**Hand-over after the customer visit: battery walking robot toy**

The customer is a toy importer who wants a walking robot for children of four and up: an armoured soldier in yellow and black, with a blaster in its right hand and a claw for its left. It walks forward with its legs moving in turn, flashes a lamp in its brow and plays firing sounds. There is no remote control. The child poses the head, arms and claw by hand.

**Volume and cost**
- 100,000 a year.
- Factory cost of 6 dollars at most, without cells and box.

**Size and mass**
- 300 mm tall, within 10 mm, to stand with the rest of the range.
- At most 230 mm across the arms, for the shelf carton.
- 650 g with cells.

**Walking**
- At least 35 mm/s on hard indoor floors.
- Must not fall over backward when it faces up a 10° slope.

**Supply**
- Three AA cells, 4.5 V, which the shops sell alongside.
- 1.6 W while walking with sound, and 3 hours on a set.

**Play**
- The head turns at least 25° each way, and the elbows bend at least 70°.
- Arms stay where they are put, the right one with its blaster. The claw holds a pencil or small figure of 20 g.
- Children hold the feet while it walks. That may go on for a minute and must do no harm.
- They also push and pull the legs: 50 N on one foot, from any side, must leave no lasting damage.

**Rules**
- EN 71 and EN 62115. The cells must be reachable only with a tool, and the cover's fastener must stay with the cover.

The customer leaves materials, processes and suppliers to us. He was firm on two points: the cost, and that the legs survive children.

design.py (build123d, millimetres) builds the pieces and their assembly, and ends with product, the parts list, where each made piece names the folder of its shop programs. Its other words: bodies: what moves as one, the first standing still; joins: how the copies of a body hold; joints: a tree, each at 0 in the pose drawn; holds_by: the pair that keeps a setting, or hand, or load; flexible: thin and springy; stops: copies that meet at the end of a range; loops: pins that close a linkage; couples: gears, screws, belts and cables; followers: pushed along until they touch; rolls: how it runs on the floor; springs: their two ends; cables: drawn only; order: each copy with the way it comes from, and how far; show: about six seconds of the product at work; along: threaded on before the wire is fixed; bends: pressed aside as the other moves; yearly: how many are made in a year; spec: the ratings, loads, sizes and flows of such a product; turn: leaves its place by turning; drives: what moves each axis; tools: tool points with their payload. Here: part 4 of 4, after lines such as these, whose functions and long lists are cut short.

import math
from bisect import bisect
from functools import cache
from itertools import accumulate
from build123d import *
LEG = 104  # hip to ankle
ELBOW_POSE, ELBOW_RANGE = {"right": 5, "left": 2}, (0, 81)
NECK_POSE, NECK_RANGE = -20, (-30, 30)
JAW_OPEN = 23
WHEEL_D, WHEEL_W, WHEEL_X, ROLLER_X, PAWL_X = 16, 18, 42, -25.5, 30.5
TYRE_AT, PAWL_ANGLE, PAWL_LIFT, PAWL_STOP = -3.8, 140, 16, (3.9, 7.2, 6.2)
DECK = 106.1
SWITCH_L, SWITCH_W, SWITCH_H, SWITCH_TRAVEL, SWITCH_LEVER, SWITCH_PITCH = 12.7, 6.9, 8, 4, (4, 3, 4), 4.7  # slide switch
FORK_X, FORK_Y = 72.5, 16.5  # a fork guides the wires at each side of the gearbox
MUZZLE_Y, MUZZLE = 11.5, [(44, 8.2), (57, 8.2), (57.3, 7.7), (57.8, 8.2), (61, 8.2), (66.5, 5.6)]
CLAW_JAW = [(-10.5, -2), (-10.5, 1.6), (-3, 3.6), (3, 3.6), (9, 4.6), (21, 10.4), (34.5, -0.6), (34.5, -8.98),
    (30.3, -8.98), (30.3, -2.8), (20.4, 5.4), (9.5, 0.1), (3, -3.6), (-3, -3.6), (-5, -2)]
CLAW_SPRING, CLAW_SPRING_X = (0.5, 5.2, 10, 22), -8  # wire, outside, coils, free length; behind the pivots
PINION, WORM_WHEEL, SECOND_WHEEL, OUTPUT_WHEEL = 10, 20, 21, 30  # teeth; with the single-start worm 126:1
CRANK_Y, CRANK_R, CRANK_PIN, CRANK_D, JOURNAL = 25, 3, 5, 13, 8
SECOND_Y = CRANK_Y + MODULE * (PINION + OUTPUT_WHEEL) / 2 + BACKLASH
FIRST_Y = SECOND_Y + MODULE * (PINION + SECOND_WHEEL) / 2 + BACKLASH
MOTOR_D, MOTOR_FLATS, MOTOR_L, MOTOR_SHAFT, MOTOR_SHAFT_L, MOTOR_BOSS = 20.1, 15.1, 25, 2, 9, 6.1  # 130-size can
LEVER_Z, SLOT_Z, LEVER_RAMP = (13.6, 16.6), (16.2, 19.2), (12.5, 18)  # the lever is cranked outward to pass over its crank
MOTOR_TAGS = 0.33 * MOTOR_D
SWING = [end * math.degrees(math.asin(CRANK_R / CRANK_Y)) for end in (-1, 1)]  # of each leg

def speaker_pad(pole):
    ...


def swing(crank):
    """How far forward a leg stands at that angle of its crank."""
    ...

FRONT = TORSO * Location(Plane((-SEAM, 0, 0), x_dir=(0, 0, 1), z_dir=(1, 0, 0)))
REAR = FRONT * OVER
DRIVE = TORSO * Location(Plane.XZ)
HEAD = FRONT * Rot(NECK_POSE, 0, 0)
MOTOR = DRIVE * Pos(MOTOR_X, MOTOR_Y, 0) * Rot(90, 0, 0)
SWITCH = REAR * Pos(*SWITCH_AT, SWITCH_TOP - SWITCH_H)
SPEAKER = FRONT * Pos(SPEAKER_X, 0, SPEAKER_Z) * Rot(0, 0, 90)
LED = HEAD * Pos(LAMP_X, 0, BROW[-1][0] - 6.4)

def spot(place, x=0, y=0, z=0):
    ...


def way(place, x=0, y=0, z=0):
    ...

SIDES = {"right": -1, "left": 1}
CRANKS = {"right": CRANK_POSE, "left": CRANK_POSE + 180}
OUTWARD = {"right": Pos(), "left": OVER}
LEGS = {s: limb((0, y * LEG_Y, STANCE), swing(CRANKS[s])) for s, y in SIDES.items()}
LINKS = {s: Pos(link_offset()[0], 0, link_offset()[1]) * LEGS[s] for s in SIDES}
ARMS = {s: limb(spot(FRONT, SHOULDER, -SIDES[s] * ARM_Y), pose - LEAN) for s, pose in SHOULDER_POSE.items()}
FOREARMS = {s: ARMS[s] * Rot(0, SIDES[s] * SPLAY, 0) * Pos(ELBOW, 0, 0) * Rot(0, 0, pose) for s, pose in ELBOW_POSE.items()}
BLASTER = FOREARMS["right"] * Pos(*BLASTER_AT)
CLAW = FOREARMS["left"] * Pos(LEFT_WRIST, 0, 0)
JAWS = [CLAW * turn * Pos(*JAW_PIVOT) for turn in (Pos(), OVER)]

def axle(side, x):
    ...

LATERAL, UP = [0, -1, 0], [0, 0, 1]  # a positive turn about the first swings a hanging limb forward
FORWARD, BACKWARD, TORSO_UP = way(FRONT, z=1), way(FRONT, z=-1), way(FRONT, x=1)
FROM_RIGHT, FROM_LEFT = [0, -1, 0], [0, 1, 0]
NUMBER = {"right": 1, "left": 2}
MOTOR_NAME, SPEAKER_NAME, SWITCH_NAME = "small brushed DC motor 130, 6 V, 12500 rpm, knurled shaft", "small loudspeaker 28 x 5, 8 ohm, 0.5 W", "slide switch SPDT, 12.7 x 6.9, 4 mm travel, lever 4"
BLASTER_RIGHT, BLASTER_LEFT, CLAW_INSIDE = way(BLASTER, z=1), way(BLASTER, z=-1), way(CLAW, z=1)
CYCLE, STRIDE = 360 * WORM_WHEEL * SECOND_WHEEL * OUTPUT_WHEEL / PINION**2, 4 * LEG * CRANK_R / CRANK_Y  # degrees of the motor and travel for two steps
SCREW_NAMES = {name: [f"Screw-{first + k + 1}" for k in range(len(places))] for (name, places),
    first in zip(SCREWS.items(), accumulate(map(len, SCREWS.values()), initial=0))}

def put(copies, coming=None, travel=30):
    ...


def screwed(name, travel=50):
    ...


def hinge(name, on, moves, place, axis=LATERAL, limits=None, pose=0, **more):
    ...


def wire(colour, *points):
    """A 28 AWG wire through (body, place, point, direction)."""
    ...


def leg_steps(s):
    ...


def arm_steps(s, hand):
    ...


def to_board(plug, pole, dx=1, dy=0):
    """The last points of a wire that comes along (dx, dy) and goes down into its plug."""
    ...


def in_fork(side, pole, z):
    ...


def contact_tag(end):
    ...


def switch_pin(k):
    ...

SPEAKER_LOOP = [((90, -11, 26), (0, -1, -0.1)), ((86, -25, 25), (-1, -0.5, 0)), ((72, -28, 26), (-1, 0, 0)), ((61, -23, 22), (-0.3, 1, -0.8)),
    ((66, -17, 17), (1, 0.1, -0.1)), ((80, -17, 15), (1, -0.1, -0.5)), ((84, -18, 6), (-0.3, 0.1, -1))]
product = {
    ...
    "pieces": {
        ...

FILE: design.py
        "Speaker basket": {"bought": SPEAKER_NAME, "material": "zinc steel", "finish": "zinc steel", "grams": 5.2},
        "Speaker cone": {"bought": SPEAKER_NAME, "material": "paper or polyester film", "finish": "black", "grams": 0.16, "flexible": True},
        "Speaker gasket": {"bought": SPEAKER_NAME, "material": "grey board", "finish": "grey", "grams": 0.08},
        "Speaker terminals": {"bought": SPEAKER_NAME, "material": "epoxy board with solder pads", "finish": "green", "grams": 0.03},
        "Switch": {"bought": SWITCH_NAME, "material": "zinc steel", "finish": "zinc steel", "grams": 1.54},
        "Switch lever": {"bought": SWITCH_NAME, "material": "pom", "finish": "black plastic", "grams": 0.3},
    },
    "bodies": {
        "torso": ["Torso rear-1", "Torso front-1"],
        "switch": ["Switch lever-1", "Slider-1"],
        "head": ["Helmet front-1", "Helmet rear-1", "Lens-1", "LED-1", "Mouth strip-1", "Mouth strip-2", "Peg ring-1", *SCREW_NAMES["head"]],
        "rotor": ["Motor shaft-1", "Worm-1"],
        "worm wheel": ["Worm wheel-1"],
        "second gear": ["Second gear-1"],
        "crank": ["Crank shaft-1", "Crank-1", "Crank-2", "Clutch hub-1", "Output gear-1",
            "Clutch spring-1"],  # the gear drives through its dogs and slips under overload
        **{f"{s} leg": [f"Leg lever-{n}", f"Thigh outer {s}-1", f"Thigh inner {s}-1", f"Shin outer {s}-1",
            f"Shin inner {s}-1", f"Knee pad-{n}", f"Knee insert left-{n}", f"Knee insert right-{n}", f"Ankle pin-{n}",
                        *SCREW_NAMES[f"{s} thigh"], *SCREW_NAMES[f"{s} shin"], *SCREW_NAMES[f"{s} hip"]] for s, n in NUMBER.items()},
        **{f"{s} link": [f"Link-{n}"] for s, n in NUMBER.items()},
        **{f"{s} foot": [f"Boot {s}-1", f"Sole {s}-1", f"Link pin-{n}", *(f"Axle-{3 * n - k}" for k in range(3)), *SCREW_NAMES[f"{s} foot"]]
            for s, n in NUMBER.items()},
        **{f"{s} wheel": [f"Ratchet wheel-{n}", f"Tyre-{n}"] for s, n in NUMBER.items()},
        **{f"{s} roller": [f"Roller-{n}"] for s, n in NUMBER.items()},
        **{f"{s} pawl": [f"Pawl-{n}"] for s, n in NUMBER.items()},
        **{f"{s} upper arm": [f"Upper arm front {s}-1", f"Upper arm rear {s}-1", *SCREW_NAMES[f"{s} arm"]] for s in SIDES},
        "right forearm": ["Forearm outer right-1", "Forearm inner right-1", "Elbow link-1", "Fist outer-1",
            "Fist inner-1", "Blaster right-1", "Blaster left-1", "Cowl right-1", "Cowl left-1", "Hub cap-1", "Hub cap-2",
                          "Muzzle tip-1", "Peg ring-3", *SCREW_NAMES["right forearm"], *SCREW_NAMES["fist"], *SCREW_NAMES["blaster"]],
        "left forearm": ["Forearm outer left-1", "Forearm inner left-1", "Elbow link-2", "Peg ring-4", *SCREW_NAMES["left forearm"]],
        "claw": ["Claw base outer-1", "Claw base inner-1", "Claw spring-1", "Peg ring-2", *SCREW_NAMES["claw"]],
        "front jaw": ["Claw jaw-1"],
        "rear jaw": ["Claw jaw-2"],
    },
    "joins": [
        ["Worm-1", "Motor shaft-1", "press"], ["Crank-1", "Crank shaft-1", "press"], ["Crank-2", "Crank shaft-1", "press"],
            ["Clutch hub-1", "Crank shaft-1", "press"],
        *([f"{rod} rod-1", f"Gearbox {s}-1", "press"] for rod in ("Hip", "Link") for s in SIDES),
        ["Lid insert-1", "Torso rear-1", "press"],  # pressed in hot, so that the ABS flows into its knurl
        *([f"{kind} contact-{k}", "Torso rear-1", "snap"] for kind in ("Single", "Double") for k in (1, 2)),
        *(join for s, n in NUMBER.items() for join in ([f"Tyre-{n}", f"Ratchet wheel-{n}", "press"], [f"Link pin-{n}", f"Boot {s}-1", "press"])),
        *([f"Shin {half} {s}-1", f"Thigh {half} {s}-1", "press"] for s in SIDES for half in ("outer", "inner")),
        # Solvent cement on the ABS trim and the lens; soft glue on the speaker's rim and the LED.
        *(join for s, n in NUMBER.items() for join in ([f"Knee pad-{n}", f"Shin outer {s}-1", "glue"],
            [f"Knee insert left-{n}", f"Knee pad-{n}", "glue"], [f"Knee insert right-{n}", f"Knee pad-{n}", "glue"],
                                                       [f"Cowl {s}-1", f"Blaster {s}-1", "glue"],
                                                           [f"Hub cap-{n}", f"Blaster {s}-1", "glue"], [f"Mouth strip-{n}", "Helmet front-1", "glue"])),
        ["Lens-1", "Helmet front-1", "glue"], ["LED-1", "Lens-1", "glue"], ["Speaker gasket-1", "Torso front-1", "glue"],
    ],
    "joints": [
        hinge("crank", "torso", "crank", DRIVE * Pos(0, CRANK_Y)),
        hinge("second gear", "torso", "second gear", DRIVE * Pos(0, SECOND_Y)),
        hinge("worm wheel", "torso", "worm wheel", DRIVE * Pos(0, FIRST_Y)),
        hinge("rotor", "torso", "rotor", MOTOR, way(MOTOR, z=-1)),
        *(joint for s, n in NUMBER.items() for joint in (
            # The crank's throw ends the swing of hip, ankle and link; just past it a forced leg meets the link rod.
            hinge(f"{s} hip", "torso", f"{s} leg", LEGS[s], limits=SWING, pose=swing(CRANKS[s])),
            hinge(f"{s} ankle", f"{s} leg", f"{s} foot", LEGS[s] * Pos(LEG, 0), limits=SWING, pose=-swing(CRANKS[s])),
            hinge(f"{s} link", "torso", f"{s} link", LINKS[s], limits=SWING, pose=swing(CRANKS[s])),
            hinge(f"{s} wheel", f"{s} foot", f"{s} wheel", axle(s, WHEEL_X), FROM_LEFT),  # its pawl lets it turn forward only
            hinge(f"{s} roller", f"{s} foot", f"{s} roller", axle(s, ROLLER_X), FROM_LEFT),
            hinge(f"{s} pawl", f"{s} foot", f"{s} pawl", axle(s, PAWL_X), limits=(-1, PAWL_LIFT)),
            # A shoulder clicks all round, so a push on the hand finds no stop to break.
            hinge(f"{s} shoulder", "torso", f"{s} upper arm", ARMS[s], holds_by=[f"Detent frame-{n}", f"Upper arm front {s}-1"]),
            hinge(f"{s} elbow", f"{s} upper arm", f"{s} forearm", FOREARMS[s], way(FOREARMS[s], z=1), ELBOW_RANGE,
                ELBOW_POSE[s], holds_by=[f"Peg ring-{n + 2}", f"Upper arm rear {s}-1"]))),
        hinge("neck", "torso", "head", FRONT * Pos(DECK, 0), TORSO_UP, NECK_RANGE, NECK_POSE, holds_by=["Peg ring-1", "Torso rear-1"]),
        hinge("wrist", "left forearm", "claw", CLAW, way(CLAW, x=1), holds_by=["Peg ring-2", "Forearm outer left-1"]),
        hinge("front jaw", "claw", "front jaw", JAWS[0], way(JAWS[0], z=1), (0, JAW_OPEN)),
        hinge("rear jaw", "claw", "rear jaw", JAWS[1], way(JAWS[1], z=1), (0, JAW_OPEN)),
        {"name": "switch", "type": "slide", "on": "torso", "moves": "switch", "at": spot(SWITCH, z=SWITCH_H),
            "axis": TORSO_UP, "range": [0, SWITCH_TRAVEL], "holds_by": ["Switch lever-1", "Switch-1"]},
    ],
    "stops": [
        *({"joint": "neck", "at": end - NECK_POSE, "between": ["Helmet rear-1", "Torso rear-1"]} for end in NECK_RANGE),
        *({"joint": f"{s} elbow", "at": end - ELBOW_POSE[s], "between": [f"Forearm outer {s}-1", f"Upper arm {half} {s}-1"]}
            for s in SIDES for end, half in zip(ELBOW_RANGE, ("rear", "front"))),
        *({"joint": f"{s} hip", "at": round(end - swing(CRANKS[s]), 2), "between": [f"Thigh inner {s}-1", "Link rod-1"]} for s in SIDES for end in SWING),
        *({"joint": f"{s} pawl", "at": PAWL_LIFT, "between": [f"Pawl-{n}", f"Boot {s}-1"]} for s, n in NUMBER.items()),
        *({"joint": f"{name} jaw", "at": end, "between": [f"Claw jaw-{n}", other]} for n, name in enumerate(("front", "rear"), 1)
            for end, other in ((0, f"Claw jaw-{3 - n}"), (JAW_OPEN, "Claw base outer-1"))),
    ],
    "loops": [loop for s in SIDES for loop in (
        {"type": "slot", "between": [f"{s} leg", "crank"],
            "at": spot(DRIVE * Pos(0, CRANK_Y) * Rot(0, 0, 270 - CRANKS[s]) * OUTWARD[s], CRANK_R, 0, sum(SLOT_Z) / 2), "axis": LATERAL,
         "along": way(DRIVE * Rot(0, 0, swing(CRANKS[s])), y=1)},
        {"between": [f"{s} link", f"{s} foot"], "at": spot(LINKS[s], LEG), "axis": LATERAL})],
    "couples": [
        {"follows": "worm wheel", "drive": "rotor", "ratio": 1 / WORM_WHEEL, "between": ["Worm wheel-1", "Worm-1"]},
        {"follows": "second gear", "drive": "worm wheel", "ratio": -PINION / SECOND_WHEEL, "between": ["Second gear-1", "Worm wheel-1"]},
        {"follows": "crank", "drive": "second gear", "ratio": -PINION / OUTPUT_WHEEL, "between": ["Output gear-1", "Second gear-1"]},
    ],
    "followers": [{"joint": f"{s} pawl", "between": [f"Pawl-{n}", f"Ratchet wheel-{n}"], "toward": -1} for s, n in NUMBER.items()],
    "bends": [[f"Detent frame-{n}", f"Upper arm {half} {s}-1"] for s, n in NUMBER.items() for half in ("front", "rear")],
    "springs": [{"copy": "Claw spring-1", "from": ["rear jaw", spot(JAWS[1], CLAW_SPRING_X, CLAW_JAW[0][1])],
        "to": ["front jaw", spot(JAWS[0], CLAW_SPRING_X, CLAW_JAW[0][1])]}],
    "rolls": {"along": [1, 0, 0], "wheels": [pair for s, n in NUMBER.items() for pair in ([f"{s} wheel", f"Tyre-{n}"], [f"{s} roller", f"Roller-{n}"])]},
    # Behind cells, diode and fuse the motor walks at 6500 rpm and stalls at 1.8 mN m. Through 126:1, at a third efficiency, the crank turns at 52 rpm (43 mm/s).
    # Walking takes 0.015 N m there and the clutch slips at 0.03 N m; the stall is 0.076 N m on fresh cells and 0.055 N m at 1.2 V a cell.
    "drives": [{"joint": "rotor", "by": ["Motor-1", "Motor shaft-1"], "rated": 0.0006, "peak": 0.0018, "speed": 39000, "brake": False}],
    "tools": [{"on": "Claw jaw-1", "at": spot(CLAW, 40), "payload_kg": 0.02}, {"on": "Muzzle tip-1", "at": spot(BLASTER, MUZZLE[-1][0], MUZZLE_Y), "payload_kg": 0}],
    # One rail: 4.5 V from three AA cells, 0.35 A walking with sound. Plus runs through the 3 A slide switch, which stops everything, to plug J1 and a diode.
    # The cells feed the switch's middle pin and the board hangs on its upper one: the slider is off as drawn, and on when pushed up.
    # The motor (J2) has a 0.25 A resettable fuse of its own, which trips at 0.5 A: it draws 0.2 A walking, 0.3 A at each click of the clutch and 0.55 A jammed.
    # The sound chip drives the speaker (J3) and flashes the brow LED (J4). No brakes, encoders or sensors.
    # Each pair is soldered at its far end and has a plug of its own size, which isn't drawn
    "cables": [
        wire("red", ("torso", REAR, contact_tag(1), (0, 0, -1)), ("torso", REAR, (90, 6, 17.5), (-0.3, -1, -0.1)),
            ("torso", REAR, (89, -8, 17), (-0.4, -1, 0)), ("torso", REAR, (70, -22, 13.5), (-1, 0, -0.1)),
             ("torso", REAR, (56, -29, 10.5), (-0.1, -1, -0.3)), ("torso", REAR, (63, -40, 7.5), (1, -0.7, -0.1)), ("torso", REAR, (70, -42.6, 7.4), (1, 0, 0.1)),
                 ("torso", REAR, (76, -42.2, 8.5), (1, 0.2, 0.1)), ("torso", SWITCH, switch_pin(0), (0.8, 1, 0))),
        wire("red", ("torso", SWITCH, switch_pin(1), (-0.3, -1, 0.1)), ("torso", REAR, (79, -44.2, 9.3), (-1, -0.1, 0)), ("torso", REAR, (72, -44.8, 7), (-1, 0.1, -0.4)),
            ("torso", REAR, (62, -41, 3), (-1, 0.7, 0)), ("torso", REAR, (56, -29, 5), (0, 1, 0.2)), *to_board("supply", 0, -0.7, 0.7)),
        wire("black", ("torso", REAR, contact_tag(-1), (0, 0, -1)), ("torso", REAR, (38, -17, 14), (0.3, -1, -0.5)),
            ("torso", REAR, (48, -23, 9), (1, 0, -0.2)), *to_board("supply", 1, -0.7, 0.7)),
        *(wire(colour, ("torso", MOTOR, (MOTOR_TAGS * (1 - 2 * k), 0, -MOTOR_L - 3), (0, 1, -1)),
            ("torso", FRONT, (82, 10, 13 - 10 * k), (0, 1, -0.5)), in_fork(-1, k, 2.5),
               ("torso", REAR, (60, 2 * k - FORK_Y - 1, 2), (-1, 0, 0)), *to_board("motor", k)) for k, colour in enumerate(("red", "black"))),
        *(wire("white", ("torso", SPEAKER, speaker_pad(k), (0.5, -0.3, -1)),
               *(("torso", FRONT, (x, y, z - 2 * k), along) for (x, y, z), along in SPEAKER_LOOP), in_fork(1, k, 2.5),
               ("torso", REAR, (60, 2 * k + FORK_Y - 1, 2), (-1, 0, 0)), *to_board("speaker", k)) for k in (0, 1)),
        *(wire(colour, ("head", LED, (2.5 * k - 1.25, 0, -4), (0, 0, -1)), ("head", HEAD, (128, 3 - 6 * k, 12), (-1, 0, -0.8)),
            ("head", HEAD, (113, 5 - 10 * k, 0), (-1, 0, 0)),
               ("head", HEAD, (107, 2.6 - 5.2 * k, 0), (-1, 0, 0)), ("torso", FRONT, (99, 1.5 - 3 * k, 0), (-1, 0, 0)),
                   ("torso", REAR, (90, 8 + 2 * k, 4), (-0.7, 1, 0.3)),
               in_fork(1, k, 6.5), *to_board("lamp", k)) for k, colour in enumerate(("yellow", "black"))),
    ],
    "order": [
        {"group": "motor", "steps": [put(["Motor-1", "Motor shaft-1"]), put("Worm-1", way(MOTOR, z=1), 10)]},
        {"group": "gearbox", "steps": [
            put("Gearbox left-1"), put(["@motor"], FROM_RIGHT), put(["Gear pin-1", "Gear pin-2"], FROM_RIGHT),
                put("Crank-2", FROM_LEFT, 10), put("Crank shaft-1", FROM_RIGHT),
            put("Clutch spring-1", FROM_RIGHT), put("Worm wheel-1", FROM_RIGHT), put("Second gear-1", FROM_RIGHT),
                put("Output gear-1", FROM_RIGHT), put("Clutch hub-1", FROM_RIGHT),
            put("Gearbox right-1", FROM_RIGHT), screwed("gearbox"), put("Crank-1", FROM_RIGHT, 10),
                put("Hip rod-1", FROM_RIGHT, 50), put("Link rod-1", FROM_RIGHT, 55),
            put("Leg lever-1", FROM_RIGHT), put("Leg lever-2", FROM_LEFT)]},
        *leg_steps("right"), *leg_steps("left"),
        {"group": "blaster", "steps": [put("Blaster right-1"), put("Muzzle tip-1", BLASTER_LEFT, 15), put("Blaster left-1", BLASTER_LEFT), screwed("blaster"),
                                       put("Hub cap-1", BLASTER_RIGHT, 10), put("Hub cap-2", BLASTER_LEFT, 10),
                                           put("Cowl right-1", BLASTER_RIGHT), put("Cowl left-1", BLASTER_LEFT)]},
        {"group": "fist", "steps": [put("Fist outer-1"), put(["@blaster"], BLASTER_LEFT), put("Fist inner-1", BLASTER_LEFT), screwed("fist")]},
        {"group": "claw", "steps": [put("Claw base outer-1"), put("Claw jaw-1", CLAW_INSIDE),
            {**put("Claw jaw-2", CLAW_INSIDE), "turn": {"at": spot(JAWS[1]), "axis": way(JAWS[1], z=1), "angle": 5}},
            put("Claw spring-1", CLAW_INSIDE), put("Claw base inner-1", CLAW_INSIDE), screwed("claw"), put("Peg ring-2", way(CLAW, x=-1), 8)]},
        arm_steps("right", "@fist"), arm_steps("left", "@claw"),
        {"group": "head", "steps": [put("Helmet front-1"), put("Lens-1", way(HEAD, z=1), 10), put("LED-1", way(HEAD, z=-1), 45),
            put(["Mouth strip-1", "Mouth strip-2"], way(HEAD, z=1)),
                                    put("Helmet rear-1", way(HEAD, z=-1)), screwed("head"), put("Peg ring-1", way(HEAD, x=-1), 8)]},
        {"group": "chest", "steps": [put("Torso front-1"), put([f"Speaker {part}-1" for part in ("basket", "cone", "gasket", "terminals")], BACKWARD, 45),
            put("Belly panel-1", FORWARD, 50), screwed("belly")]},
        {"group": "switch", "steps": [put(["Switch-1", "Switch lever-1"]), put("Slider-1", BACKWARD, 8)]},
        put("Torso rear-1"), put(["@switch"], FORWARD), put("Switch strap-1", FORWARD), screwed("strap"), put("Lid insert-1", BACKWARD, 15),
        put(["Single contact-1", "Single contact-2", "Double contact-1", "Double contact-2"], BACKWARD), put("Board-1", FORWARD), screwed("board"),
        put(["@gearbox"], FORWARD, 40), screwed("ear"),
        put(["@right leg"], FROM_RIGHT, 40), screwed("right hip"), put(["@left leg"], FROM_LEFT, 40), screwed("left hip"),
        put(["@head"], FORWARD, 60), put(["@right arm"], FORWARD, 40), put(["@left arm"], FORWARD, 40), put(["@chest"], FORWARD, 70), screwed("torso"),
        put("Cell-1", BACKWARD), put("Cell-2", BACKWARD), put("Cell-3", BACKWARD),
        {"put": ["Lid-1"], "path": [way(REAR, x=-2.4), way(REAR, z=20)]}, put("Lid screw-1", BACKWARD, 12),
    ],
    "show": [
        {"move": {"switch": SWITCH_TRAVEL}, "light": True, "seconds": 0.3},
        {"move": {"rotor": 2 * CYCLE, "roll": 2 * STRIDE}, "seconds": 2.3, "steady": True},
        {"move": {"right shoulder": 15, "right elbow": 30, "neck": 45, "left shoulder": 60, "left elbow": 20}, "seconds": 1.1},
        {"move": {"wrist": 90, "front jaw": JAW_OPEN, "rear jaw": JAW_OPEN, "neck": 20}, "seconds": 0.8},
        {"move": {"rotor": 4 * CYCLE, "roll": 4 * STRIDE, "front jaw": 0, "rear jaw": 0}, "seconds": 2.3, "steady": True},
    ],
    "spec": {"grams": 650, "size": [None, None, 300], "volts": 4.5, "watts": 1.6, "run_hours": 3},
}
